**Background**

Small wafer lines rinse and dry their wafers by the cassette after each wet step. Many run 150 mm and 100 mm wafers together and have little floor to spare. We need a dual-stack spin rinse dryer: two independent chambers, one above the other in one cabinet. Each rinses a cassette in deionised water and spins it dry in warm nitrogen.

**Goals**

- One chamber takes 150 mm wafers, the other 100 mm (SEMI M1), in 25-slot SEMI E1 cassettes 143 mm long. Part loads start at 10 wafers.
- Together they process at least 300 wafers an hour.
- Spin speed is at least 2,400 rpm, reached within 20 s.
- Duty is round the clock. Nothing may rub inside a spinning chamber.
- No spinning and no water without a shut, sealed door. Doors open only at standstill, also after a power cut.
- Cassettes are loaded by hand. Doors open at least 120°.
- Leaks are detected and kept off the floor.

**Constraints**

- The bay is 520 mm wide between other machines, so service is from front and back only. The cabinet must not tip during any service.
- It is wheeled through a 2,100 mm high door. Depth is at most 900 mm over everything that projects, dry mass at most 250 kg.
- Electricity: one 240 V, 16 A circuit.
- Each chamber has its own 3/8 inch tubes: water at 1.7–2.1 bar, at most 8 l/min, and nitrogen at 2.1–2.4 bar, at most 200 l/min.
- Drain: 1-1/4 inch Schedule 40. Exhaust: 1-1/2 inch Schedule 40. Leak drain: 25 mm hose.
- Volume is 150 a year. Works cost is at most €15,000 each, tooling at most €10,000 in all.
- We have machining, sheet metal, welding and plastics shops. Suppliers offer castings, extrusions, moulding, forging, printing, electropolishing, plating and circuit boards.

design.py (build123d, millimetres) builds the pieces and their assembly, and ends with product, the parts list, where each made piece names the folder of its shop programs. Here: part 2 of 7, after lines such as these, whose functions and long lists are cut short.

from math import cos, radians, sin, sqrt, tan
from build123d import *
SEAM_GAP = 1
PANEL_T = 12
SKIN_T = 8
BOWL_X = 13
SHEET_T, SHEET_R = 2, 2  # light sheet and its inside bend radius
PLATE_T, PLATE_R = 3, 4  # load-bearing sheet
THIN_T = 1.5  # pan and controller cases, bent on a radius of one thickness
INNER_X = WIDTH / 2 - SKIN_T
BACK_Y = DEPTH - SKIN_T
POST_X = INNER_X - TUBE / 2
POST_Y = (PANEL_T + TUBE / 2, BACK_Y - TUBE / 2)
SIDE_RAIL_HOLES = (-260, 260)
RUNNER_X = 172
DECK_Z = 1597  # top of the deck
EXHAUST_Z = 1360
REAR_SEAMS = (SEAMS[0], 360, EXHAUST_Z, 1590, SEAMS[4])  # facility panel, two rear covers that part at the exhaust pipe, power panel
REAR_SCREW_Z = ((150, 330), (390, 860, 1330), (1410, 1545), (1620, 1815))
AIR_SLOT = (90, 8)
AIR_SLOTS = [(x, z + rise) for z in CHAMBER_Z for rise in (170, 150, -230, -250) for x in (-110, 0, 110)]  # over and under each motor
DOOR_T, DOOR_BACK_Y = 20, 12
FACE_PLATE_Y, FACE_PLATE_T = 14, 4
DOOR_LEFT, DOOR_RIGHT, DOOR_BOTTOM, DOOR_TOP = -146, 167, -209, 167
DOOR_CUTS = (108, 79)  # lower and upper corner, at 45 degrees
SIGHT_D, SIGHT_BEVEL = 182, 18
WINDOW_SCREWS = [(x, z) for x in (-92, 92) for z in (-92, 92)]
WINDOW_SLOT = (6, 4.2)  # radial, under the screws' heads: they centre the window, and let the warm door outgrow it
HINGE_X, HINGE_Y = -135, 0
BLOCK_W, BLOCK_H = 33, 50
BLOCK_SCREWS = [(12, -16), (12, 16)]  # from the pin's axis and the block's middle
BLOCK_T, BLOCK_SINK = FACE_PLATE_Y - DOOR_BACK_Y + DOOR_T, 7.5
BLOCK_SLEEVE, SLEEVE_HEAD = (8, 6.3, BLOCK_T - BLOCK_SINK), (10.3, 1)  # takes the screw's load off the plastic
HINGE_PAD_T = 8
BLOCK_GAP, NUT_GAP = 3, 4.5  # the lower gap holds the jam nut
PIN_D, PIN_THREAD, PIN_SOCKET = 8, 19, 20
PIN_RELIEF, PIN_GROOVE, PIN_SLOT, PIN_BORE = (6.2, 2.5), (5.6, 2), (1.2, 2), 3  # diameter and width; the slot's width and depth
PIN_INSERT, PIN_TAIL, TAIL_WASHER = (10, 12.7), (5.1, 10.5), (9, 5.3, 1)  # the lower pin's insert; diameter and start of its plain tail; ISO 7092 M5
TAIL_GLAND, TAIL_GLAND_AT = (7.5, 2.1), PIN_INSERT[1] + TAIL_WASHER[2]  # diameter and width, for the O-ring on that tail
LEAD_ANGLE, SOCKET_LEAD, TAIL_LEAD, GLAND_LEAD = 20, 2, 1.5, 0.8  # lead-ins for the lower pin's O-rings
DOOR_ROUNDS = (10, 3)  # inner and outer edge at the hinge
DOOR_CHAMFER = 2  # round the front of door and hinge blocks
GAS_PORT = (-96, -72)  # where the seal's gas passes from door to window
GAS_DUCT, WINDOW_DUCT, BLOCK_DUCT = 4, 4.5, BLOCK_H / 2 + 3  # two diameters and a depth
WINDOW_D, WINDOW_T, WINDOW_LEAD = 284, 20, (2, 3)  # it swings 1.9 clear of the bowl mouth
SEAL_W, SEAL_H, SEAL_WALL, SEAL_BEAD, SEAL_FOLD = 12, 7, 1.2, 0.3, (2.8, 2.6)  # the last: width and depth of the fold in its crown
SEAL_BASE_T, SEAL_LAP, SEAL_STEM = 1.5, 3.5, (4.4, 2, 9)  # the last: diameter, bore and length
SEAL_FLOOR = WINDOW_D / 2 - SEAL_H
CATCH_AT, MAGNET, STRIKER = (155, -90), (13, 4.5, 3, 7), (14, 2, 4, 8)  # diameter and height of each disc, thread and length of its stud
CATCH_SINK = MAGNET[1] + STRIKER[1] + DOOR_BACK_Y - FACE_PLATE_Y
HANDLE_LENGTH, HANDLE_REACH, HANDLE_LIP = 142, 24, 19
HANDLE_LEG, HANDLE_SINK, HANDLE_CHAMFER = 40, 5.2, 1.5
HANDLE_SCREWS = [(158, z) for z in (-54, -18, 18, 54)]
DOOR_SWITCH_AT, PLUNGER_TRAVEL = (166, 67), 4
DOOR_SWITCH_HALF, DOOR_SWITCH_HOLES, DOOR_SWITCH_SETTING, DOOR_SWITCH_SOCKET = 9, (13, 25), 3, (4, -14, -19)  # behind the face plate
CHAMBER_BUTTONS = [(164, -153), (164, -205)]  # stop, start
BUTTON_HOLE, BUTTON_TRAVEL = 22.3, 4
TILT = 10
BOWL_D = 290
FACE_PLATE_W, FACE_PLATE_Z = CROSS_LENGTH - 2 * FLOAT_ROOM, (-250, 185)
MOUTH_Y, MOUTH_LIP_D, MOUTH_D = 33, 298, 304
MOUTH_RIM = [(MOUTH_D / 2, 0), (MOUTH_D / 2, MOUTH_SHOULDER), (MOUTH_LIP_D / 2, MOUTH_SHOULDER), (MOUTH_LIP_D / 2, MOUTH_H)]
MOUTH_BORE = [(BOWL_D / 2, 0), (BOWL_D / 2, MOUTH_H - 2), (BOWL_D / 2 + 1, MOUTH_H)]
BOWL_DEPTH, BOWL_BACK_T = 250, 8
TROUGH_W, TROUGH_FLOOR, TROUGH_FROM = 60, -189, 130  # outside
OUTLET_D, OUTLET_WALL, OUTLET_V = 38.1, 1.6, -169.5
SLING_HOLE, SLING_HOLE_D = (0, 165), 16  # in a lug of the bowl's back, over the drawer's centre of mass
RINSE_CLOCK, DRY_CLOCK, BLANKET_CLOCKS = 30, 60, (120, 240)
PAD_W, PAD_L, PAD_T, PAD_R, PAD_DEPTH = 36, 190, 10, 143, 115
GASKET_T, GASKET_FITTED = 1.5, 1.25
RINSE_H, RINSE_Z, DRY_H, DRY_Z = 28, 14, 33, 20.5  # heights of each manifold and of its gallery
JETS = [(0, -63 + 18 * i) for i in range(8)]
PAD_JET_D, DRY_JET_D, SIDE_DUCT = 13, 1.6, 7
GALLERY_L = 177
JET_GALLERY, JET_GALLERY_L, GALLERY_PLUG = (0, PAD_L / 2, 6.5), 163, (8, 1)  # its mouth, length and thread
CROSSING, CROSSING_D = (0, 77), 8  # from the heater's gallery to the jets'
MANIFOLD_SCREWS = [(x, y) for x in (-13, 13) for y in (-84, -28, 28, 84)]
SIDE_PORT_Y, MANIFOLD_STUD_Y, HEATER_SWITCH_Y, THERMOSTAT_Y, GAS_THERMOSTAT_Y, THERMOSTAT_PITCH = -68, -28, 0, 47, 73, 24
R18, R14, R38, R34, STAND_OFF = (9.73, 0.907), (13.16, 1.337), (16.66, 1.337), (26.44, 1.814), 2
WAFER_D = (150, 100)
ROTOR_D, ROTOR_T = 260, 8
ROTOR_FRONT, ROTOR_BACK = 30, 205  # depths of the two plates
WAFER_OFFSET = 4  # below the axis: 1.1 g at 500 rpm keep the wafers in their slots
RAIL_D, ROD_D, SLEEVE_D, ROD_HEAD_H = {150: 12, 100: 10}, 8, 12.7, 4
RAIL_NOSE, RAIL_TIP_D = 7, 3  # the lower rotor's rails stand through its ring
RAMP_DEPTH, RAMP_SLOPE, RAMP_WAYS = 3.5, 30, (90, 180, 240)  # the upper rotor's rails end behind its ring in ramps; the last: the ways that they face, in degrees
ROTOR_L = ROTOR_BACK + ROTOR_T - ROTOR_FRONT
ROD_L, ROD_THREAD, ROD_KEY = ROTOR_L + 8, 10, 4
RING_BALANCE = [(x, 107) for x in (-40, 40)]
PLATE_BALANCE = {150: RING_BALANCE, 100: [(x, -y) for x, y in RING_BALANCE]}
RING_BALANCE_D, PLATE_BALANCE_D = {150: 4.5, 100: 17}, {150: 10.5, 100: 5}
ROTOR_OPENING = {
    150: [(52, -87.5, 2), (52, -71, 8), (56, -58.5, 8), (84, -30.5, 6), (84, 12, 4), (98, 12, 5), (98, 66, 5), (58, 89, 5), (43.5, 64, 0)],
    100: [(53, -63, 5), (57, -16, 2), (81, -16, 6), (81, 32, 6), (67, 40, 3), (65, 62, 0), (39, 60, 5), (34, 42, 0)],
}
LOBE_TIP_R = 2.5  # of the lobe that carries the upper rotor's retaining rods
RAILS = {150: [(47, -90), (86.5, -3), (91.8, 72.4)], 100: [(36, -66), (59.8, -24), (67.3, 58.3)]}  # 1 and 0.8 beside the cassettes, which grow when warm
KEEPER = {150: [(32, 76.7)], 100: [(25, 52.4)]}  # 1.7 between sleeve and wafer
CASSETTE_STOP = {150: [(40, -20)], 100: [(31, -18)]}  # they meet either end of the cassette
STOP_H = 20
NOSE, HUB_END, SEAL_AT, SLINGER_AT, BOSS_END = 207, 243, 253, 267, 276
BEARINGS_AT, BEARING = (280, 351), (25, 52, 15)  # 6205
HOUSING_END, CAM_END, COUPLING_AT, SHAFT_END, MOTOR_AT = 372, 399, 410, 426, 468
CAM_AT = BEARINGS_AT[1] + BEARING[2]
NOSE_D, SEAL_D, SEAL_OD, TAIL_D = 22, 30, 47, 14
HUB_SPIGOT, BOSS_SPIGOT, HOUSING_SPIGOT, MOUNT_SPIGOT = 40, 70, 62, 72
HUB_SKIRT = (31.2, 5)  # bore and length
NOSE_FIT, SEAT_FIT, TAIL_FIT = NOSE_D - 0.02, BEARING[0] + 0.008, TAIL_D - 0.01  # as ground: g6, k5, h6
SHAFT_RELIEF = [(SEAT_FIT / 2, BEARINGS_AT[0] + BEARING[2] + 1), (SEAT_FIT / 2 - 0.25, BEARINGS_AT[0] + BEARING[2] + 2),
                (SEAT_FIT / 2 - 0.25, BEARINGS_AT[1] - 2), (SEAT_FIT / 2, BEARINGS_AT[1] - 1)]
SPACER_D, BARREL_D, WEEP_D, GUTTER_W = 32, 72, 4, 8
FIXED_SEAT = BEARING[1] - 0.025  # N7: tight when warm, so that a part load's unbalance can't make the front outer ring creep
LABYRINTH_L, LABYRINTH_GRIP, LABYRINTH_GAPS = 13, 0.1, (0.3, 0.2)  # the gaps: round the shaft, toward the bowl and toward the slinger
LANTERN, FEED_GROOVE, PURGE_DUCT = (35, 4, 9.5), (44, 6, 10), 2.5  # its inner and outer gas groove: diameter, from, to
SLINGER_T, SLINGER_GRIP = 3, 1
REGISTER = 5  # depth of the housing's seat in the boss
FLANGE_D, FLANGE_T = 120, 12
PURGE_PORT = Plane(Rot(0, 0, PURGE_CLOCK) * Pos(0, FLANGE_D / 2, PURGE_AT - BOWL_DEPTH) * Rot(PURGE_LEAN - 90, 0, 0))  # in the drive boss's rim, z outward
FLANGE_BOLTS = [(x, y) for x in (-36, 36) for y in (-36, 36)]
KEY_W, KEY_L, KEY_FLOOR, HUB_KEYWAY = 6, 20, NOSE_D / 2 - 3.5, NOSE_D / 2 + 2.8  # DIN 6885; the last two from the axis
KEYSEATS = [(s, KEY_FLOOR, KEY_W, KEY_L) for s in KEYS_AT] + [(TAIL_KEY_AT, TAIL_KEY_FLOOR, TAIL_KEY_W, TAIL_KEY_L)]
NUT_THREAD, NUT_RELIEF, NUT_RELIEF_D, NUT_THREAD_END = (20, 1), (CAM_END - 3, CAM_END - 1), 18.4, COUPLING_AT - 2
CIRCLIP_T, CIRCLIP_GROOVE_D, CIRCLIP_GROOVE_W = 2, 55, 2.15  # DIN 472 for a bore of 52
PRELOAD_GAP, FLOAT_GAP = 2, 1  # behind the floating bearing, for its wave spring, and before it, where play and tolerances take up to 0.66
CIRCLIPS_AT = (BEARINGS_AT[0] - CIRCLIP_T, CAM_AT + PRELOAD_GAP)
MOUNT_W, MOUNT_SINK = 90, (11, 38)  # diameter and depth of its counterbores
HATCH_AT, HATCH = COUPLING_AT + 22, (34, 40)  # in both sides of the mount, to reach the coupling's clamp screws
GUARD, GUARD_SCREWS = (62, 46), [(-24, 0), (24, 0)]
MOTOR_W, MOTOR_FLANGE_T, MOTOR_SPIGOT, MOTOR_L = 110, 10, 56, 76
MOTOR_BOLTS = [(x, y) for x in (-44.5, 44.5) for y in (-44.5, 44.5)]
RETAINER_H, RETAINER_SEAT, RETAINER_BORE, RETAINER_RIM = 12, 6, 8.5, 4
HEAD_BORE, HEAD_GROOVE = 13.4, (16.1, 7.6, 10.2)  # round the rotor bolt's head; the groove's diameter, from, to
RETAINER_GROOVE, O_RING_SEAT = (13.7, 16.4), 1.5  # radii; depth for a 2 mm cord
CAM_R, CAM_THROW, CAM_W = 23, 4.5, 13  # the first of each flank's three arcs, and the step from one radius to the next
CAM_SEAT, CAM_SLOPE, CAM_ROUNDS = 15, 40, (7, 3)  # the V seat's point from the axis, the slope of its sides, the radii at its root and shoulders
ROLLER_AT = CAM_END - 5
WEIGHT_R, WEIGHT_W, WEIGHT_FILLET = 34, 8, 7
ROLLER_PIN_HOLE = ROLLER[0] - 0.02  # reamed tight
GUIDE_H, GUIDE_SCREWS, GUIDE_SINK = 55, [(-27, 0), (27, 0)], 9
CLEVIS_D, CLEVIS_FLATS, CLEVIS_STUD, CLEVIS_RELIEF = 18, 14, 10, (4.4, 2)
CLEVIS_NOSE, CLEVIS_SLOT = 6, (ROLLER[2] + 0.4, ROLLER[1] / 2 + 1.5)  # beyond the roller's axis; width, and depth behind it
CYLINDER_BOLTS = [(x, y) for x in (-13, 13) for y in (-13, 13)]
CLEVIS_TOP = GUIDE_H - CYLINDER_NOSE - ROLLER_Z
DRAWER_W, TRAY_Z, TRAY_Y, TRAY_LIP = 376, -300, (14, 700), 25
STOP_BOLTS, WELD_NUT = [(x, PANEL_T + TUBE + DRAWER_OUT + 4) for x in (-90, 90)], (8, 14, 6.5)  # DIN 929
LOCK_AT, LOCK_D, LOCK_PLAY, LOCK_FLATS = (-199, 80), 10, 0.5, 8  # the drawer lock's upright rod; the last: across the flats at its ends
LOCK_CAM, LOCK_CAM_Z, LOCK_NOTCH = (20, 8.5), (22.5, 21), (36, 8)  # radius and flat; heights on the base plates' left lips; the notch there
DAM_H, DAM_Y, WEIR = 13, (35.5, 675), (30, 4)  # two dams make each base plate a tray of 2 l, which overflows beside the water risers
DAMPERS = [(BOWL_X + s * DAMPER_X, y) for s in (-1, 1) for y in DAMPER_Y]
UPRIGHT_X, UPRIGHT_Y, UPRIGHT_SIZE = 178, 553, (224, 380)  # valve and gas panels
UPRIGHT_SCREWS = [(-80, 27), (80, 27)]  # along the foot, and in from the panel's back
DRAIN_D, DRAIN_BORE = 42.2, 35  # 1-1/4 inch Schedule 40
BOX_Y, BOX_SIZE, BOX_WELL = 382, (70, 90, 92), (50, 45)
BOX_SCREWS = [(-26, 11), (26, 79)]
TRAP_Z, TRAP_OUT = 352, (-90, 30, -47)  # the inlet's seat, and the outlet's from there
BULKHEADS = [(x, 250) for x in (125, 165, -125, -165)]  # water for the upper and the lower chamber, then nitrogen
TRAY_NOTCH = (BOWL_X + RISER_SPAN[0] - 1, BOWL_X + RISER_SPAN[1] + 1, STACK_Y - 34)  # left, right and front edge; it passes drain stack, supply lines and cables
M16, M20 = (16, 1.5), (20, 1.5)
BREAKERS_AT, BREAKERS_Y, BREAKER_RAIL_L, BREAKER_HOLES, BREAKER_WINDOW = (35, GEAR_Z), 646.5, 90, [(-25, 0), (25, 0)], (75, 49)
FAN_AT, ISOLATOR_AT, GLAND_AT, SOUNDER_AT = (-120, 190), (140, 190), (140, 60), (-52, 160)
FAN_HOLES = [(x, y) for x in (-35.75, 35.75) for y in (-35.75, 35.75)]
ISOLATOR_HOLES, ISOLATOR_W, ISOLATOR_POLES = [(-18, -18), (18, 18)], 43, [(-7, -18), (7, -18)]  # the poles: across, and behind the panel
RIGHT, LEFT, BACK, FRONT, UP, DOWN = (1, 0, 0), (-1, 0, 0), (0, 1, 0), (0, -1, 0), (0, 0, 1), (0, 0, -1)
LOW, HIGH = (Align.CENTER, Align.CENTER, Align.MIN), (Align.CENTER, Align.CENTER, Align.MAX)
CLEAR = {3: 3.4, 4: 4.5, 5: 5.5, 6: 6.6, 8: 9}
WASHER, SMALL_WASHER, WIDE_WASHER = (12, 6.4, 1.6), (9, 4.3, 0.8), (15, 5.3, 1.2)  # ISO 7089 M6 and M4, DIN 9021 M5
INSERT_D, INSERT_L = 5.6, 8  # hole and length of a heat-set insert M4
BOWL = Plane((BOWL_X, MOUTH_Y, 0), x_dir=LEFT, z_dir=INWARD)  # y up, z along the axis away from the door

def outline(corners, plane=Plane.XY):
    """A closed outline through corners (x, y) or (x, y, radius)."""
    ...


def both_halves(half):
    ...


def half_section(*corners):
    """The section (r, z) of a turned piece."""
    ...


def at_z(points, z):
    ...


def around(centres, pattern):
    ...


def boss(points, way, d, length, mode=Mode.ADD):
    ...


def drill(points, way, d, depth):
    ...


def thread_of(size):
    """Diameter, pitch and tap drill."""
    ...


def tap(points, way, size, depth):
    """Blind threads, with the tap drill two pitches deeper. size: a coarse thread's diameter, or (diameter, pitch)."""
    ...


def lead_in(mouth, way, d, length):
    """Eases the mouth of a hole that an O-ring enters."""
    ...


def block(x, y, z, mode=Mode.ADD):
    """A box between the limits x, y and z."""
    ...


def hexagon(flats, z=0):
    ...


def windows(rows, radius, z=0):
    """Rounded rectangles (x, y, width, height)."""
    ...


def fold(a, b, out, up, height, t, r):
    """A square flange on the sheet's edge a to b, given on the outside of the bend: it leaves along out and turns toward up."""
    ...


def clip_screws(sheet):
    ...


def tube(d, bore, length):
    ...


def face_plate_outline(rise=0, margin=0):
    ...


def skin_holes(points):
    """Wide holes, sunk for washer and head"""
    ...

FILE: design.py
def make_top_skin():
    with BuildPart() as skin:
        Box(2 * INNER_X - SEAM_GAP, BACK_Y - PANEL_T - SEAM_GAP, SKIN_T, align=LOW)
        skin_holes([(x, y) for x in (-POST_X, POST_X) for y in SIDE_RAIL_HOLES])
    return skin.part


def rear_blank(n, t):
    """Adds rear panel n from the floor, seen from behind, and gives the places of its screws."""
    half = INNER_X - SEAM_GAP / 2
    block((-half, half), (SEAM_GAP if n else 0, REAR_SEAMS[n + 1] - REAR_SEAMS[n]), (0, t))
    return [(x, z - REAR_SEAMS[n]) for x in (-POST_X, POST_X) for z in REAR_SCREW_Z[n]]


def make_facility_panel():
    with BuildPart() as panel:
        drill(rear_blank(0, SHEET_T), UP, CLEAR[5], SHEET_T)
        drill([(-x, z - REAR_SEAMS[0]) for x, z in BULKHEADS], UP, 16.5, SHEET_T)
        drill([(-BOWL_X - TRAP_OUT[0], TRAP_Z + TRAP_OUT[2] - REAR_SEAMS[0])], UP, DRAIN_D + 2, SHEET_T)
    return panel.part


def air_slots(n):
    return [(x, z - REAR_SEAMS[n]) for x, z in AIR_SLOTS if REAR_SEAMS[n] < z < REAR_SEAMS[n + 1]]


def rear_cover(n):
    """Each has half of the exhaust pipe's hole, and comes off with the pipe connected"""
    with BuildPart() as cover:
        skin_holes(rear_blank(n, SKIN_T))
        drill([(-BOWL_X, EXHAUST_Z - REAR_SEAMS[n])], UP, 50, SKIN_T)
        with BuildSketch():
            with Locations(*air_slots(n)):
                SlotOverall(*AIR_SLOT)
        extrude(amount=SKIN_T, mode=Mode.SUBTRACT)
    return cover.part


def make_rear_cover():
    return rear_cover(1)


def make_upper_rear_cover():
    return rear_cover(2)


def make_power_panel():
    fan, isolator, gland, sounder, breakers = [(-x, DECK_Z + z - REAR_SEAMS[3]) for x, z in (FAN_AT, ISOLATOR_AT, GLAND_AT, SOUNDER_AT, BREAKERS_AT)]
    grille = [(fan[0], fan[1] + y, 2 * round(sqrt(38 ** 2 - y ** 2)), 5) for y in range(-32, 33, 8)]
    inlet = [(x, y, 70, 5) for x in (-40, 40, 120) for y in range(35, 76, 10)]
    with BuildPart() as panel:
        drill(rear_blank(3, SHEET_T), UP, CLEAR[5], SHEET_T)
        extrude(windows(grille + inlet + [(*breakers, *BREAKER_WINDOW)], 2), SHEET_T, mode=Mode.SUBTRACT)
        drill(around([fan], FAN_HOLES) + around([isolator], ISOLATOR_HOLES), UP, CLEAR[4], SHEET_T)
        drill([isolator], UP, 10, SHEET_T)
        drill([gland], UP, M20[0] + 0.2, SHEET_T)
        drill([sounder], UP, BUTTON_HOLE, SHEET_T)
        drill(clip_screws("Power panel"), UP, 4, SHEET_T)
    return panel.part


# Door. Door and window have their origin on the window's axis, on the door's inner face.

def handle_seat():
    return windows([(DOOR_RIGHT - BOWL_X - HANDLE_LEG / 2 + 2, 0, HANDLE_LEG + 6, HANDLE_LENGTH + 6)], 4)


def door_rim(left):
    """The corners of the door's free edges, from x = left round to it again."""
    right = DOOR_RIGHT - BOWL_X
    return [(left, DOOR_BOTTOM), (right - DOOR_CUTS[0], DOOR_BOTTOM, 6), (right, DOOR_BOTTOM + DOOR_CUTS[0], 6),
            (right, DOOR_TOP - DOOR_CUTS[1], 6), (right - DOOR_CUTS[1], DOOR_TOP, 6), (left, DOOR_TOP)]


def make_door():
    left, right, pin_x = DOOR_LEFT - BOWL_X, DOOR_RIGHT - BOWL_X, HINGE_X - BOWL_X
    notch = left + BLOCK_W + BLOCK_GAP
    low, high = DOOR_BOTTOM + BLOCK_H + NUT_GAP, DOOR_TOP - BLOCK_H - BLOCK_GAP
    pin_z = DOOR_BACK_Y - HINGE_Y
    corners = [(left, low), (notch, low, 4), *door_rim(notch), (notch, high, 4), (left, high)]
    with BuildPart() as door:
        extrude(outline(corners), DOOR_T)
        chamfer(door.edges().group_by(Axis.Z)[-1].filter_by_position(Axis.X, notch + 1, right + 1), DOOR_CHAMFER)
        inner, outer = door.edges().filter_by(Axis.Y).group_by(Axis.X)[0].sort_by(Axis.Z)
        fillet(inner, DOOR_ROUNDS[0])  # the hinge edge swings past the face plate
        fillet(door.edges().filter_by(Axis.Y).sort_by_distance(outer.center())[0], DOOR_ROUNDS[1])
        drill([(0, 0)], UP, SIGHT_D, DOOR_T)
        with Locations((0, 0, DOOR_T)):
            Cone(SIGHT_D / 2, SIGHT_D / 2 + SIGHT_BEVEL, SIGHT_BEVEL, align=HIGH, mode=Mode.SUBTRACT)
        with BuildSketch(*[Plane(screw, x_dir=screw, z_dir=UP) for screw in WINDOW_SCREWS]):
            SlotOverall(*WINDOW_SLOT)
        extrude(amount=DOOR_T, mode=Mode.SUBTRACT)
        # seat of the catch's striker
        drill(around([(-BOWL_X, 0)], [CATCH_AT]), UP, STRIKER[0] + 2, CATCH_SINK)
        tap(at_z(around([(-BOWL_X, 0)], [CATCH_AT]), CATCH_SINK), UP, 4, 9.5)
        # seat of the handle
        extrude(handle_seat(), HANDLE_SINK, mode=Mode.SUBTRACT)
        with BuildSketch(Plane((right, 0, HANDLE_SINK))):  # a stopped chamfer under the handle's bend
            with Locations((0.05, 0)):
                SlotCenterToCenter(HANDLE_LENGTH + 1, 2 * HANDLE_CHAMFER + 0.1, rotation=90)
        extrude(amount=HANDLE_CHAMFER + 0.02, taper=45, mode=Mode.SUBTRACT)
        tap(at_z(around([(-BOWL_X, 0)], HANDLE_SCREWS), HANDLE_SINK), UP, 4, 9.5)
        # pin sockets, and the seal's gas duct from the lower one to the window
        drill([(pin_x, low, pin_z)], BACK, PIN_D, PIN_SOCKET)
        lead_in((pin_x, low, pin_z), BACK, PIN_D, SOCKET_LEAD)
        drill([(pin_x, high, pin_z)], FRONT, PIN_D, PIN_SOCKET)
        drill([(pin_x, low, pin_z)], BACK, GAS_DUCT, GAS_PORT[1] - low + 4)
        drill([(left, GAS_PORT[1], pin_z)], RIGHT, 4.2, GAS_PORT[0] - left + 4)
        drill([(left, GAS_PORT[1], pin_z)], RIGHT, 5, 12)
        drill([GAS_PORT], UP, PIN_BORE, pin_z)
        drill([GAS_PORT], UP, 10, O_RING_SEAT)
    return door.part


def make_window():
    r, wall, (lead, slope) = WINDOW_D / 2, (WINDOW_T - SEAL_W) / 2, WINDOW_LEAD
    port = Vector(*GAS_PORT, 0)
    with BuildPart() as window:  # channel for the inflatable seal
        revolve(half_section((0, 0), (0, -WINDOW_T), (r - lead, -WINDOW_T), (r, slope - WINDOW_T), (r, wall - WINDOW_T), (SEAL_FLOOR, wall - WINDOW_T),
                             (SEAL_FLOOR, -wall), (r, -wall), (r, 0)), Axis.Z)
        tap(WINDOW_SCREWS, DOWN, 4, 11.5)
        drill([GAS_PORT], DOWN, WINDOW_DUCT, WINDOW_T / 2 + 2.5)
        drill([(*GAS_PORT, -WINDOW_T / 2)], port, GAS_DUCT, r - port.length)
    return window.part


def both_faces(side):
    """The section of a ring that is alike on both sides of z = 0."""
    return half_section(*side, *[(r, -z, *radius) for r, z, *radius in reversed(side)])


def make_door_seal():
    """With its base vulcanised in, a closed tube whose beads grip the channel's walls. Gas rolls the fold in its crown out against the bowl mouth;
    with the door open it only swells"""
    r, half, t, groove, root = WINDOW_D / 2, SEAL_W / 2, SEAL_WALL, SEAL_FOLD[0] / 2, WINDOW_D / 2 - SEAL_FOLD[1]
    outside = [(root, groove, 1), (r, groove, 1.5), (r, half, 1.5), (SEAL_FLOOR + 2, half), (SEAL_FLOOR, half + SEAL_BEAD)]
    inside = [(SEAL_FLOOR, half - t), (r - t, half - t, 1.5 - t), (r - t, groove + t, 1.5 - t), (root - t, groove + t, 1 + t)]
    with BuildPart() as seal:
        revolve(both_faces(outside + inside), Axis.Z)
    return seal.part


def make_seal_base():
    """Lies on the channel's floor and laps the seal's walls; its stem plugs into the window's gas duct"""
    half, top, lap, (d, bore, length) = SEAL_W / 2 - SEAL_WALL, SEAL_FLOOR + SEAL_BASE_T, SEAL_FLOOR + SEAL_LAP, SEAL_STEM
    with BuildPart() as base:
        revolve(both_faces([(top, half - 1.2), (lap, half - 0.6), (lap, half), (SEAL_FLOOR, half)]), Axis.Z)
        boss([(SEAL_FLOOR - length, 0, 0)], RIGHT, d, length + SEAL_BASE_T / 2)
        drill([(SEAL_FLOOR - length, 0, 0)], RIGHT, bore, length + SEAL_LAP)
    return base.part


def make_handle():
    """Its leg lies on z = 0 in the door's seat, with x = 0 at the door's edge."""
    top, half, bend = DOOR_T - HANDLE_SINK + HANDLE_REACH, HANDLE_LENGTH / 2, SHEET_T + SHEET_R
    with BuildPart() as handle:
        block((-HANDLE_LEG, -SHEET_R), (-half, half), (-SHEET_T, 0))
        fold((-SHEET_R, -half, -SHEET_T), (-SHEET_R, half, -SHEET_T), RIGHT, UP, top - SHEET_R, SHEET_T, SHEET_R)
        fold((SHEET_T, -half, top - bend), (SHEET_T, half, top - bend), UP, LEFT, HANDLE_LIP, SHEET_T, SHEET_R)
        leg_corners, lip_corners = handle.edges().filter_by(Axis.Z).group_by(Axis.X)[:2]
        fillet(leg_corners + lip_corners, 4)
        drill(around([(-DOOR_RIGHT, 0)], HANDLE_SCREWS), DOWN, CLEAR[4], SHEET_T)
    return handle.part


def hinge_rim(way):
    """A hinge block's outer edges, run on past its inner ones."""
    left, end = DOOR_LEFT - HINGE_X, way * BLOCK_H / 2
    return outline([(left, -2 * end), (left + 2 * BLOCK_W, -2 * end), (left + 2 * BLOCK_W, end), (left, end, 14)])


def hinge_block(way):
    """way: 1 above the door, -1 below. It stands on the face plate, with the pin's axis at x = 0."""
    left, end = DOOR_LEFT - HINGE_X, way * BLOCK_H / 2
    with BuildPart() as hinge:
        extrude(hinge_rim(way), BLOCK_T)
        chamfer(hinge.edges().group_by(Axis.Z)[-1], DOOR_CHAMFER)
        extrude(outline([(left, -end, 1), (left + BLOCK_W, -end, 2), (left + BLOCK_W, end, 1), (left, end)]), BLOCK_T, mode=Mode.INTERSECT)
        drill(BLOCK_SCREWS, UP, BLOCK_SLEEVE[0], BLOCK_T)
        drill(at_z(BLOCK_SCREWS, BLOCK_T), DOWN, 10.5, BLOCK_SINK)
    return hinge.part


def make_upper_hinge_block():
    with BuildPart() as hinge:
        add(hinge_block(1))
        tap([(0, -BLOCK_H / 2, FACE_PLATE_Y - HINGE_Y)], BACK, PIN_D, PIN_THREAD + 4)
    return hinge.part


def make_lower_hinge_block():
    """Its pin stands in a steel insert. Gas for the seal comes through the face plate and rises into the pin; an O-ring under the insert keeps it off the thread"""
    pin_z = FACE_PLATE_Y - HINGE_Y
    seat, gland = (0, BLOCK_H / 2, pin_z), (0, BLOCK_H / 2 - TAIL_GLAND_AT, pin_z)
    with BuildPart() as hinge:
        add(hinge_block(-1))
        drill([seat], FRONT, PIN_INSERT[0], TAIL_GLAND_AT)
        drill([gland], FRONT, *TAIL_GLAND)
        lead_in(gland, FRONT, TAIL_GLAND[0], GLAND_LEAD)
        drill([seat], FRONT, TAIL_WASHER[1], BLOCK_DUCT)
        drill([(0, 0)], UP, PIN_BORE, pin_z)
        drill([(0, 0)], UP, 10, O_RING_SEAT)
    return hinge.part


def driver_slot(top):
    with Locations((0, 0, top)):
        Box(PIN_SLOT[0], 2 * PIN_D, PIN_SLOT[1], align=HIGH, mode=Mode.SUBTRACT)


def make_upper_hinge_pin():
    """Its collar seats on the block and keeps the door from lifting."""
    r, collar, top, neck, relief = PIN_D / 2 - 0.04, BLOCK_GAP - 0.4, BLOCK_GAP + PIN_SOCKET - 3, PIN_RELIEF[0] / 2, PIN_RELIEF[1]
    with BuildPart() as pin:
        revolve(half_section((0, -PIN_THREAD), (3.2, -PIN_THREAD), (PIN_D / 2, 0.8 - PIN_THREAD), (PIN_D / 2, -relief), (neck, -relief), (neck, 0), (6, 0), (6, collar),
                             (r, collar), (r, top - 1), (r - 0.6, top), (0, top)), Axis.Z)
        driver_slot(top)
    return pin.part


def make_lower_hinge_pin():
    """The door stands on its tip: screwing it in or out sets the door's height. Hollow, with an O-ring groove above and a plain tail for the block's O-ring below"""
    r, top, threaded, bore, floor = PIN_D / 2 - 0.04, NUT_GAP + PIN_SOCKET, NUT_GAP - 0.2, PIN_BORE / 2, PIN_GROOVE[0] / 2
    low, high = [NUT_GAP + (PIN_SOCKET + s * PIN_GROOVE[1]) / 2 for s in (-1, 1)]
    tail, shoulder = PIN_TAIL[0] / 2, -PIN_TAIL[1]
    with BuildPart() as pin:
        revolve(half_section((bore, -PIN_THREAD), (tail - TAIL_LEAD * tan(radians(LEAD_ANGLE)), -PIN_THREAD), (tail, TAIL_LEAD - PIN_THREAD), (tail, shoulder),
                             (3.2, shoulder), (PIN_D / 2, shoulder + 0.8), (PIN_D / 2, threaded), (r, threaded), (r, low),
                             (floor, low), (floor, high), (r, high), (r, top - 1), (r - 0.6, top), (bore, top)), Axis.Z)
        driver_slot(top)
    return pin.part


# Bowl weldment

def make_face_plate():
    blocks = [(HINGE_X, DOOR_BOTTOM + BLOCK_H / 2), (HINGE_X, DOOR_TOP - BLOCK_H / 2)]
    with BuildPart() as plate:
        extrude(face_plate_outline(), FACE_PLATE_T)
        drill([(BOWL_X, 0)], UP, MOUTH_LIP_D + 0.2, FACE_PLATE_T)
        drill(CHAMBER_BUTTONS, UP, BUTTON_HOLE, FACE_PLATE_T)
        drill(around(blocks, BLOCK_SCREWS), UP, CLEAR[6], FACE_PLATE_T)
        drill(blocks[:1], UP, 5, FACE_PLATE_T)  # port for the seal's gas
        drill([CATCH_AT], UP, MAGNET[2], FACE_PLATE_T)
        extrude(windows([(*DOOR_SWITCH_AT, 18, 12)], 1), FACE_PLATE_T, mode=Mode.SUBTRACT)
    return plate.part


def make_hinge_pad():
    """Takes a hinge block's screws behind the face plate"""
    with BuildPart() as pad:
        extrude(windows([(BLOCK_SCREWS[0][0] + 2, 0, 16, BLOCK_H)], 2), HINGE_PAD_T)
        drill(BLOCK_SCREWS, UP, 6, HINGE_PAD_T)
    return pad.part


def make_mouth_ring():
    """z = 0 at its back; the lip stands 1 proud of the face plate"""
    with BuildPart() as ring:
        revolve(half_section(*MOUTH_RIM, *reversed(MOUTH_BORE)), Axis.Z)
    return ring.part


def make_bowl_shell():
    """Rolled, with its seam along the bottom; its front edge is cut to meet the upright mouth ring"""
    r = BOWL_D / 2
    with BuildPart() as shell:
        with BuildSketch(Plane.XY.offset(BOWL_DEPTH)):
            Circle(r + SHEET_T)
            Circle(r, mode=Mode.SUBTRACT)
        extrude(amount=-BOWL_DEPTH - r)
        split(bisect_by=Plane((0, 0, 0), z_dir=(0, sin(radians(TILT)), cos(radians(TILT)))))
        for clock in (RINSE_CLOCK, DRY_CLOCK):
            with Locations(Rot(0, 0, clock) * Pos(0, r, PAD_DEPTH)):
                Box(PAD_W + 0.2, PAD_T, PAD_L + 0.2, mode=Mode.SUBTRACT)
        block((-TROUGH_W / 2, TROUGH_W / 2), (TROUGH_FLOOR, -r / 2), (TROUGH_FROM - SHEET_T, BOWL_DEPTH), Mode.SUBTRACT)
    return shell.part


def make_bowl_back():
    with BuildPart() as back:
        Cylinder(BOWL_D / 2 + 6, BOWL_BACK_T, align=LOW)
        extrude(outline(both_halves([(TROUGH_W / 2 + 5, TROUGH_FLOOR - 7, 8), (TROUGH_W / 2 + 5, 0)])), BOWL_BACK_T)
        with BuildSketch():
            SlotCenterPoint(Vector(SLING_HOLE) / 2, SLING_HOLE, SLING_HOLE_D + 20)
        extrude(amount=BOWL_BACK_T)
        drill([SLING_HOLE], UP, SLING_HOLE_D, BOWL_BACK_T)
        drill([(0, 0)], UP, BOSS_SPIGOT, BOWL_BACK_T)
        drill([(0, OUTLET_V)], UP, OUTLET_D + 0.2, BOWL_BACK_T)
    return back.part


def make_trough():
    flat, length = TROUGH_W / 2 - SHEET_T - SHEET_R, BOWL_DEPTH - TROUGH_FROM
    height = round(-TROUGH_FLOOR - sqrt(BOWL_D ** 2 - TROUGH_W ** 2) / 2)
    with BuildPart() as trough:
        Box(2 * flat, SHEET_T, length, align=(Align.CENTER, Align.MIN, Align.MIN))
        for s in (-1, 1):
            fold((s * flat, 0, 0), (s * flat, 0, length), (s, 0, 0), BACK, height, SHEET_T, SHEET_R)
    return trough.part


def make_trough_end():
    with BuildPart() as end:
        extrude(outline(both_halves([(TROUGH_W / 2, 0, SHEET_T + SHEET_R), (TROUGH_W / 2, TROUGH_W)])), SHEET_T)
        drill([(0, -TROUGH_FLOOR)], UP, BOWL_D, SHEET_T)
    return end.part


def make_drain_tube():
    return tube(OUTLET_D, OUTLET_D - 2 * OUTLET_WALL, 45)


def make_manifold_pad():
    with BuildPart() as pad:
        Box(PAD_W, PAD_L, PAD_T, align=LOW)
        drill(JETS, UP, PAD_JET_D, PAD_T)
        tap(at_z(MANIFOLD_SCREWS, PAD_T), DOWN, 4, 6.5)
    return pad.part


def make_drive_boss():
    """Takes the shaft seal, feeds it with the bowl's purge gas, and centres the bearing housing. Its coned mouth drains into the bowl"""
    length, lip = BOSS_END - BOWL_DEPTH, SEAL_AT - BOWL_DEPTH
    spigot, seat, port = BOSS_SPIGOT / 2 - 0.1, length - REGISTER, PURGE_PORT.offset(1)
    with BuildPart() as piece:
        revolve(half_section((SEAL_D / 2 + 2.5, 0), (spigot, 0), (spigot, BOWL_BACK_T), (FLANGE_D / 2, BOWL_BACK_T), (FLANGE_D / 2, length),
                             (HOUSING_SPIGOT / 2, length), (HOUSING_SPIGOT / 2, seat), (SEAL_OD / 2 + 0.5, seat), (SEAL_OD / 2, seat - 1.5),
                             (SEAL_OD / 2, lip), (SEAL_D / 2 + 1, lip)), Axis.Z)
        tap(at_z(FLANGE_BOLTS, length), DOWN, 6, 11)
        drill([(0, 0, SLINGER_AT - BOWL_DEPTH + SLINGER_T / 2)], FRONT, WEEP_D, FLANGE_D)  # weep hole
        tap([port.origin], -port.z_dir, R18, 9)
        drill([port.origin], -port.z_dir, PURGE_DUCT, (FLANGE_D - SEAL_OD) / 2 + 3)
    return piece.part


def make_switch_bracket():
    """Stands on the back of the face plate"""
    bend, half = SHEET_T + SHEET_R, 12
    with BuildPart() as bracket:
        block((0, SHEET_T), (-half, half), (-bend, -31))
        fold((0, -half, -bend), (0, half, -bend), UP, RIGHT, FACE_PLATE_W / 2 - DOOR_SWITCH_AT[0] - DOOR_SWITCH_HALF, SHEET_T, SHEET_R)
        with BuildSketch(Plane.YZ):  # slots, to set the switch to the door
            with Locations(*[(0, -z) for z in DOOR_SWITCH_HOLES]):
                SlotCenterToCenter(DOOR_SWITCH_SETTING, CLEAR[3], rotation=90)
        extrude(amount=SHEET_T, mode=Mode.SUBTRACT)
    return bracket.part


# Manifolds: z away from the bowl, y toward the door

def make_manifold_gasket():
    """40 Shore A; 0.6 N m on the screws squeezes it by a sixth."""
    with BuildPart() as gasket:
        Box(PAD_W, PAD_L, GASKET_T, align=LOW)
        drill(JETS, UP, PAD_JET_D, GASKET_T)
        drill(MANIFOLD_SCREWS, UP, CLEAR[4], GASKET_T)
    return gasket.part


def manifold(height, z, end_port):
    """A bar with a gallery drilled from its rear end at the height z."""
    mouth = (0, -PAD_L / 2, z)
    with BuildPart() as bar:
        Box(PAD_W, PAD_L, height, align=LOW)
        drill([mouth], BACK, thread_of(end_port)[2], GALLERY_L)
        drill([mouth], BACK, end_port[0], 12)
        drill(MANIFOLD_SCREWS, UP, CLEAR[4], height)
    return bar.part

def make_rinse_manifold():
    with BuildPart() as bar:
        add(manifold(RINSE_H, RINSE_Z, R14))
        drill(JETS, UP, R18[0], 7.5)
        drill(JETS, UP, thread_of(R18)[2], RINSE_Z)
        drill([screw + (0, 0, RINSE_H) for screw in clip_screws("Rinse manifold")], DOWN, INSERT_D, INSERT_L + 1)
    return bar.part


def make_nitrogen_manifold():
    """All the gas passes along the whole cartridge heater and the gas thermostat, crosses to a second gallery, and is only there shared among the jets."""
    sensor, *ports = [(PAD_W / 2, y, DRY_Z) for y in (GAS_THERMOSTAT_Y, SIDE_PORT_Y, HEATER_SWITCH_Y)]
    with BuildPart() as bar:
        add(manifold(DRY_H, DRY_Z, R38))
        tap(ports, LEFT, R14, 10)
        drill(ports, LEFT, SIDE_DUCT, PAD_W / 2)
        drill([JET_GALLERY], FRONT, thread_of(GALLERY_PLUG)[2], JET_GALLERY_L)
        drill([JET_GALLERY], FRONT, GALLERY_PLUG[0], 10)
        drill([CROSSING], UP, CROSSING_D, DRY_Z)  # the gasket shuts its mouth
        drill(JETS, UP, DRY_JET_D, JET_GALLERY[2])
        drill([sensor], LEFT, R18[0], 8)
        drill([sensor], LEFT, thread_of(R18)[2], PAD_W / 2)
        tap([(PAD_W / 2, THERMOSTAT_Y + s * THERMOSTAT_PITCH / 2, DRY_Z) for s in (-1, 1)], LEFT, 3, 6.5)
    return bar.part


# Rotors: z along the axis, away from the door

def in_rotor(points):
    """Places given for one side about the wafers' centre, on both sides and about the axis."""
    return [(s * x, y - WAFER_OFFSET) for x, y in points for s in (-1, 1)]


def rotor_ring(size):
    with BuildPart() as ring:
        with BuildSketch() as blank:
            Circle(ROTOR_D / 2)
            with Locations((0, -WAFER_OFFSET)):
                add(outline(both_halves(ROTOR_OPENING[size])), mode=Mode.SUBTRACT)
                Circle(size / 2 + 4.5, mode=Mode.SUBTRACT)
            with Locations(*in_rotor(KEEPER[size])):
                Circle(SLEEVE_D / 2)
                Circle(ROD_D / 2 + 0.05, mode=Mode.SUBTRACT)
            if size == WAFER_D[0]:
                fillet([blank.vertices().sort_by_distance((*tip, 0))[0] for tip in in_rotor([ROTOR_OPENING[size][-1][:2]])], LOBE_TIP_R)
            else:
                with Locations(*in_rotor(RAILS[size])):
                    Circle(RAIL_D[size] / 2 + 0.05, mode=Mode.SUBTRACT)
        extrude(amount=ROTOR_T)
        drill(RING_BALANCE, UP, RING_BALANCE_D[size], ROTOR_T)
    return ring.part


def rotor_plate(size):
    with BuildPart() as plate:
        Cylinder(ROTOR_D / 2, ROTOR_T, align=LOW)
        drill([(0, 0)], UP, HUB_SPIGOT, ROTOR_T)
        drill(in_rotor(RAILS[size]), UP, RAIL_D[size] + 0.1, ROTOR_T)
        drill(in_rotor(CASSETTE_STOP[size] + KEEPER[size]), UP, ROD_D + 0.1, ROTOR_T)
        drill(PLATE_BALANCE[size], UP, PLATE_BALANCE_D[size], ROTOR_T)
    return plate.part


def make_upper_rotor_ring():
    return rotor_ring(WAFER_D[0])


def make_lower_rotor_ring():
    return rotor_ring(WAFER_D[1])


def make_upper_rotor_plate():
    return rotor_plate(WAFER_D[0])


def make_lower_rotor_plate():
    return rotor_plate(WAFER_D[1])


def make_upper_cassette_rail():
    """z = 0 on the ring's back, to which it is welded. The ramp on its +x side runs on from the ring's plain edge, and leads the cassette in."""
    r, length, run = RAIL_D[WAFER_D[0]] / 2, ROTOR_L - ROTOR_T, RAMP_DEPTH / tan(radians(RAMP_SLOPE))
    with BuildPart() as rail:
        revolve(half_section((0, 0), (r, 0), (r, length), (r - 1, length + 1), (0, length + 1)), Axis.Z)
        extrude(outline([(r - RAMP_DEPTH, 0), (r + RAMP_DEPTH, 0), (r + RAMP_DEPTH, 2 * run)], Plane.XZ), r, both=True, mode=Mode.SUBTRACT)
    return rail.part


def make_cassette_rail():
    """Of the lower rotor; z = 0 in the ring's front face. Its nose leads the cassette in."""
    r = RAIL_D[WAFER_D[1]] / 2
    with BuildPart() as rail:
        revolve(half_section((0, -RAIL_NOSE), (RAIL_TIP_D / 2, -RAIL_NOSE, 1.5), (r, -1), (r, ROTOR_L), (r - 1, ROTOR_L + 1), (0, ROTOR_L + 1)), Axis.Z)
    return rail.part


def make_cassette_stop():
    with BuildPart() as stop:
        revolve(half_section((0, -STOP_H), (5, -STOP_H), (6, 1 - STOP_H), (6, 0), (ROD_D / 2, 0), (ROD_D / 2, ROTOR_T), (0, ROTOR_T)), Axis.Z)
    return stop.part


def make_retaining_rod():
    """Cold-drawn, ground bar; z = 0 under its head. It lies plain in ring and plate, so that its thread, for a nut behind the plate, is not bent."""
    with BuildPart() as rod:
        boss([(0, 0, -ROD_HEAD_H)], UP, ROD_D, ROD_HEAD_H + ROD_L)
        chamfer(rod.edges().filter_by(GeomType.CIRCLE), 0.8)
        extrude(hexagon(ROD_KEY, -ROD_HEAD_H), ROD_KEY, mode=Mode.SUBTRACT)
        drill([(0, 0, -ROD_HEAD_H)], UP, ROD_KEY + 0.1, ROD_KEY + 1.5)
    return rod.part


def make_rod_head():
    r, bore = SLEEVE_D / 2, ROD_D / 2 + 0.05
    with BuildPart() as head:
        revolve(half_section((bore, -ROD_HEAD_H), (r - 1, -ROD_HEAD_H), (r, 1 - ROD_HEAD_H), (r, 0), (bore, 0)), Axis.Z)
    return head.part


def make_rod_sleeve():
    return tube(SLEEVE_D, ROD_D + 0.2, ROTOR_BACK - ROTOR_FRONT - ROTOR_T - 0.5)


def keyway(length):
    """For a DIN 6885 key 6 x 6, through a hub on the shaft's 22 mm seats."""
    block((-KEY_W / 2, KEY_W / 2), (0, HUB_KEYWAY), (0, length), Mode.SUBTRACT)


def make_rotor_hub():
    """Its skirt presses an O-ring on the shaft's cone, which keeps water out of the keyway."""
    r, spigot, length = NOSE_D / 2, HUB_SPIGOT / 2 - 0.02, HUB_END - ROTOR_BACK
    skirt, rim = HUB_SKIRT[0] / 2, length + HUB_SKIRT[1]
    with BuildPart() as hub:
        revolve(half_section((r, 0), (spigot, 0), (spigot, ROTOR_T), (32, ROTOR_T), (32, ROTOR_T + 5), (22, ROTOR_T + 15), (22, rim), (skirt + 0.5, rim),
                             (skirt, rim - 1.5), (skirt, length), (r + 1, length), (r, length - 1)), Axis.Z)
        keyway(length)
    return hub.part


def make_rotor_retainer():
    """A cone that clamps the rotor on the shaft with one bolt. O-rings in its face and round the bolt's plain head keep the shaft dry"""
    (inner, outer), bore, head, (groove, near, far) = RETAINER_GROOVE, RETAINER_BORE / 2, HEAD_BORE / 2, HEAD_GROOVE
    with BuildPart() as retainer:
        revolve(half_section((bore, 0), (bore, -RETAINER_SEAT), (head, -RETAINER_SEAT), (head, -RETAINER_H), (11, -RETAINER_H),
                             (30, -RETAINER_RIM), (30, 0), (outer, 0), (outer, -O_RING_SEAT), (inner, -O_RING_SEAT), (inner, 0)), Axis.Z)
        drill([(0, 0, -near)], DOWN, groove, far - near)
    return retainer.part


# Spindle and rotor stop positioner

def make_spindle_shaft():
    nose, land, seat, tail = NOSE_FIT / 2, SEAL_D / 2, SEAT_FIT / 2, TAIL_FIT / 2
    front, crest = BEARINGS_AT[0], NUT_THREAD[0] / 2
    steps = [(0, NOSE), (nose - 1, NOSE), (nose, NOSE + 1), (nose, HUB_END), (land - 1.35, HUB_END), (land, HUB_END + 4), (land, front), (seat, front),
             *SHAFT_RELIEF, (seat, CAM_AT - 1.5),
             (seat - 0.5, CAM_AT - 0.5), (nose, CAM_AT - 0.5), (nose, NUT_RELIEF[0]), *[(NUT_RELIEF_D / 2, s) for s in NUT_RELIEF], (crest, NUT_RELIEF[1]),
             (crest, NUT_THREAD_END - 1), (crest - 1, NUT_THREAD_END), (tail, NUT_THREAD_END), (tail, SHAFT_END - 0.5), (tail - 0.5, SHAFT_END), (0, SHAFT_END)]
    with BuildPart() as shaft:
        revolve(half_section(*[(r, s - NOSE) for r, s in steps]), Axis.Z)
        tap([(0, 0)], UP, 8, 20)
        for s, floor, w, length in KEYSEATS:
            with BuildSketch(Plane((0, floor, s - NOSE), x_dir=UP, z_dir=BACK)):
                SlotOverall(length, w)
            extrude(amount=w, mode=Mode.SUBTRACT)
    return shaft.part


def make_bearing_housing():
    """z = 0 on the face that bears on the drive boss. A circlip fixes the front bearing; the rear one floats, preloaded by a wave spring on a second one.
    A gutter runs down from the front bearing's face, the lowest point behind the slinger."""
    length, nose, barrel, bore, r = HOUSING_END - BOSS_END, 0.5 - REGISTER, BARREL_D / 2, BEARING[1] / 2, FLANGE_D / 2
    front, rear = BEARINGS_AT[0] + BEARING[2] - BOSS_END, BEARINGS_AT[1] - FLOAT_GAP - BOSS_END
    spigot, tail, fixed = HOUSING_SPIGOT / 2 - 0.015, MOUNT_SPIGOT / 2 - 0.015, FIXED_SEAT / 2
    with BuildPart() as housing:
        revolve(half_section((bore + 0.5, nose), (spigot - 0.5, nose), (spigot, nose + 0.5), (spigot, 0), (r, 0), (r, FLANGE_T), (barrel, FLANGE_T),
                             (barrel, length - FLANGE_T), (r, length - FLANGE_T), (r, length), (tail, length), (tail, length + 2.5), (tail - 0.5, length + 3),
                             (bore + 0.5, length + 3), (bore, length + 2), (bore, rear), (bore - 3, rear), (bore - 3, front), (fixed, front), (fixed, nose + 1)), Axis.Z)
        block((-GUTTER_W / 2, GUTTER_W / 2), (-r, 0), (nose, BEARINGS_AT[0] - BOSS_END), Mode.SUBTRACT)
        drill([(0, 0, BEARINGS_AT[0] - BOSS_END)], DOWN, CIRCLIP_GROOVE_D, CIRCLIP_GROOVE_W)
        drill([(0, 0, CIRCLIPS_AT[1] + CIRCLIP_T - BOSS_END)], DOWN, CIRCLIP_GROOVE_D, CIRCLIP_GROOVE_W)
        drill(FLANGE_BOLTS, UP, CLEAR[6], FLANGE_T)
        drill(at_z(FLANGE_BOLTS, length), DOWN, 6, FLANGE_T)
    return housing.part


def make_bearing_spacer():
    return tube(SPACER_D, BEARING[0] + 0.1, BEARINGS_AT[1] - BEARINGS_AT[0] - BEARING[2])


def make_shaft_seal():
    """A labyrinth that doesn't touch the shaft; z = 0 toward the bowl. Purge gas enters between its lands, and three quarters of it blow into the bowl."""
    rim, (front, rear) = (SEAL_OD + LABYRINTH_GRIP) / 2, [SEAL_D / 2 + gap for gap in LABYRINTH_GAPS]
    (inner, *lantern), (outer, near, far) = LANTERN, FEED_GROOVE
    with BuildPart() as seal:
        revolve(half_section((front, 0), (rim - 0.5, 0), (rim, 1), (rim, near), (outer / 2, near), (outer / 2, far), (rim, far), (rim, LABYRINTH_L),
                             (rear, LABYRINTH_L), (rear, lantern[1]), (inner / 2, lantern[1]), (inner / 2, lantern[0]), (front, lantern[0])), Axis.Z)
        drill([(0, rim, (near + far) / 2)], FRONT, PURGE_DUCT, rim)
    return seal.part


def make_slinger():
    """Stretched onto the shaft; what passes the seal is flung to the weep hole."""
    return tube(SEAL_OD - 3, SEAL_D - SLINGER_GRIP, SLINGER_T)


def make_stop_cam():
    """A heart cam: the roller, pressed on it, turns the rotor upright with 0.4 N m, and drops into a V seat that holds 2.2. A half disc is its counterweight."""
    length = CAM_END - CAM_AT
    with BuildPart() as cam:
        Cylinder(SPACER_D / 2, length, align=LOW)
        with BuildSketch(Plane.XY.offset(length)) as heart:
            with BuildLine():
                arcs = [CenterArc(Vector(CAM_THROW, 0).rotate(Axis.Z, -30 - 60 * k), CAM_R + k * CAM_THROW, 90 - 60 * k, -60) for k in range(3)]
                Polyline(arcs[-1] @ 1, (-CAM_THROW, CAM_R), arcs[0] @ 0)
            make_face()
            Rectangle(2 * CAM_R, 4 * CAM_R, align=(Align.MIN, Align.CENTER), mode=Mode.INTERSECT)
            with Locations(Pos(0, CAM_SEAT) * Rot(0, 0, CAM_SLOPE)):
                Rectangle(CAM_R, CAM_R, align=Align.MIN, mode=Mode.SUBTRACT)
            mirror(about=Plane.YZ)
            root, *shoulders = heart.vertices().sort_by_distance((0, CAM_SEAT, 0))[:3]
            fillet(shoulders, CAM_ROUNDS[1])
            fillet(heart.vertices().sort_by_distance(root)[0], CAM_ROUNDS[0])
        extrude(amount=CAM_W, dir=DOWN)
        with BuildSketch(Plane.XY.offset(length - CAM_W)) as weight:
            Circle(WEIGHT_R)
            Rectangle(2 * WEIGHT_R, WEIGHT_R, align=(Align.CENTER, Align.MAX), mode=Mode.SUBTRACT)
            Circle(SPACER_D / 2)
            fillet(weight.vertices().filter_by_position(Axis.Y, -1, 1), WEIGHT_FILLET)
        extrude(amount=-WEIGHT_W)
        drill([(0, 0)], UP, NOSE_D, length)
        keyway(length)
    return cam.part


def make_motor_mount():
    length, cam = MOTOR_AT - HOUSING_END, ROLLER_AT - HOUSING_END
    with BuildPart() as mount:
        extrude(windows([(0, 0, MOUNT_W, MOUNT_W)], 10), length)
        extrude(windows([(0, 0, MOTOR_W, MOTOR_W)], 8, z=length), -FLANGE_T)
        drill([(0, 0)], UP, MOTOR_SPIGOT, length)
        drill([(0, 0)], UP, MOUNT_SPIGOT, cam + 13)
        drill(FLANGE_BOLTS, UP, CLEAR[6], length)
        drill(at_z(FLANGE_BOLTS, length), DOWN, *MOUNT_SINK)
        drill(at_z(MOTOR_BOLTS, length), DOWN, 6, FLANGE_T)
        drill([(0, 0, cam)], BACK, CLEVIS_D + 2, MOUNT_W)
        tap([(x, MOUNT_W / 2, cam) for x, _ in GUIDE_SCREWS], FRONT, 6, 15)
        for side in [Plane(facing((s, 0, 0), s * MOUNT_W / 2, 0, HATCH_AT - HOUSING_END)) for s in (-1, 1)]:
            with BuildSketch(side):
                RectangleRounded(*HATCH, 8)
            extrude(amount=-MOUNT_W / 2, mode=Mode.SUBTRACT)
            tap([side.from_local_coords(screw) for screw in GUARD_SCREWS], -side.z_dir, 4, 8)
    return mount.part


def make_coupling_guard():
    with BuildPart() as guard:
        extrude(windows([(0, 0, *GUARD)], 5), THIN_T)
        drill(GUARD_SCREWS, UP, CLEAR[4], THIN_T)
    return guard.part


def make_positioner_guide():
    with BuildPart() as guide:
        Box(74, 40, GUIDE_H, align=LOW)
        extrude(windows([(0, 0, CLEVIS_D, CLEVIS_FLATS)], 4), GUIDE_H, mode=Mode.SUBTRACT)
        drill(GUIDE_SCREWS, UP, CLEAR[6], GUIDE_H)
        drill(at_z(GUIDE_SCREWS, GUIDE_H), DOWN, WASHER[0] + 1, GUIDE_SINK)
        tap(at_z(CYLINDER_BOLTS, GUIDE_H), DOWN, 4, 18)
    return guide.part


def clevis_blank():
    r, top, tip, (neck, relief) = CLEVIS_D / 2 - 0.1, CLEVIS_TOP, CLEVIS_TOP + CLEVIS_STUD, CLEVIS_RELIEF
    with BuildPart() as blank:
        revolve(half_section((0, -CLEVIS_NOSE), (r - 4, -CLEVIS_NOSE), (r, 4 - CLEVIS_NOSE), (r, top), (neck / 2, top), (neck / 2, top + relief), (3, top + relief),
                             (3, tip - 0.7), (2.3, tip), (0, tip)), Axis.Z)
    return blank.part


def make_positioner_clevis():
    """z = 0 on the roller's axis; its M6 stud screws into the piston rod."""
    with BuildPart() as clevis:
        add(clevis_blank())
        Box(2 * CLEVIS_D, CLEVIS_FLATS - 0.2, 2 * GUIDE_H, mode=Mode.INTERSECT)
        Box(CLEVIS_D, CLEVIS_SLOT[0], 2 * CLEVIS_SLOT[1], mode=Mode.SUBTRACT)
        drill([(0, -CLEVIS_D / 2, 0)], BACK, ROLLER_PIN_HOLE, CLEVIS_D)
    return clevis.part


# Drawer

def make_base_plate():
    """y = 0 at the cabinet's front."""
    flat, (front, back), (left, right, edge), (notch, deep) = DRAWER_W / 2 - PLATE_T - PLATE_R, TRAY_Y, TRAY_NOTCH, LOCK_NOTCH
    with BuildPart() as plate:
        block((-flat, flat), TRAY_Y, (0, PLATE_T))
        for s in (-1, 1):
            fold((s * flat, front, 0), (s * flat, back, 0), (s, 0, 0), UP, TRAY_LIP, PLATE_T, PLATE_R)
        extrude(outline([(left, edge, 20), (right, edge, 20), (right, back), (left, back)]), PLATE_T, mode=Mode.SUBTRACT)
        block((-DRAWER_W / 2, -flat), (LOCK_AT[1] - notch / 2, LOCK_AT[1] + notch / 2), (TRAY_LIP - deep, TRAY_LIP), Mode.SUBTRACT)
        drill([(x, y) for x in (-RUNNER_X, RUNNER_X) for y in POST_Y], UP, CLEAR[6], PLATE_T)
        drill(DAMPERS, UP, CLEAR[8], PLATE_T)
        drill(STOP_BOLTS, UP, 10.5, PLATE_T)
        drill(around([(BOWL_X, BOX_Y)], BOX_SCREWS), UP, CLEAR[5], PLATE_T)
        drill([(s * (UPRIGHT_X - x), UPRIGHT_Y + y) for s in (-1, 1) for y, x in UPRIGHT_SCREWS], UP, CLEAR[5], PLATE_T)
    return plate.part


def make_front_dam():
    """Seen from behind; it is welded tight to the base plate and its lips."""
    half = DRAWER_W / 2 - PLATE_T
    with BuildPart() as dam:
        extrude(outline(both_halves([(half, 0, PLATE_R), (half, DAM_H)])), SHEET_T)
    return dam.part


def make_rear_dam():
    """The same, bent round the base plate's notch."""
    half, bend, (left, right, edge), (weir, deep) = DRAWER_W / 2 - PLATE_T, SHEET_T + SHEET_R, TRAY_NOTCH, WEIR
    ends, leg = {-1: SHEET_R - right - 1, 1: 1 - left - SHEET_R}, DAM_Y[1] - edge + 1 + SHEET_T - SHEET_R
    with BuildPart() as dam:
        block(ends.values(), (0, DAM_H), (0, SHEET_T))
        for s, x in ends.items():
            fold((x, 0, 0), (x, DAM_H, 0), (s, 0, 0), UP, leg, SHEET_T, SHEET_R)
            fold((x + s * SHEET_R, 0, leg), (x + s * SHEET_R, DAM_H, leg), UP, (s, 0, 0), half - s * x - SHEET_R, SHEET_T, SHEET_R)
        corners = dam.edges().filter_by(Axis.Z).group_by(Axis.Y)[0].sort_by(Axis.X)
        fillet([corners[0], corners[-1]], PLATE_R)
        block((ends[-1] - bend, ends[-1]), (DAM_H - deep, DAM_H), ((leg - weir) / 2, (leg + weir) / 2), Mode.SUBTRACT)
    return dam.part


def in_side_view(depth, height):
    """A place in the bowl as (y, z) of the chamber."""
    point = BOWL.from_local_coords((0, height, depth))
    return point.Y, point.Z
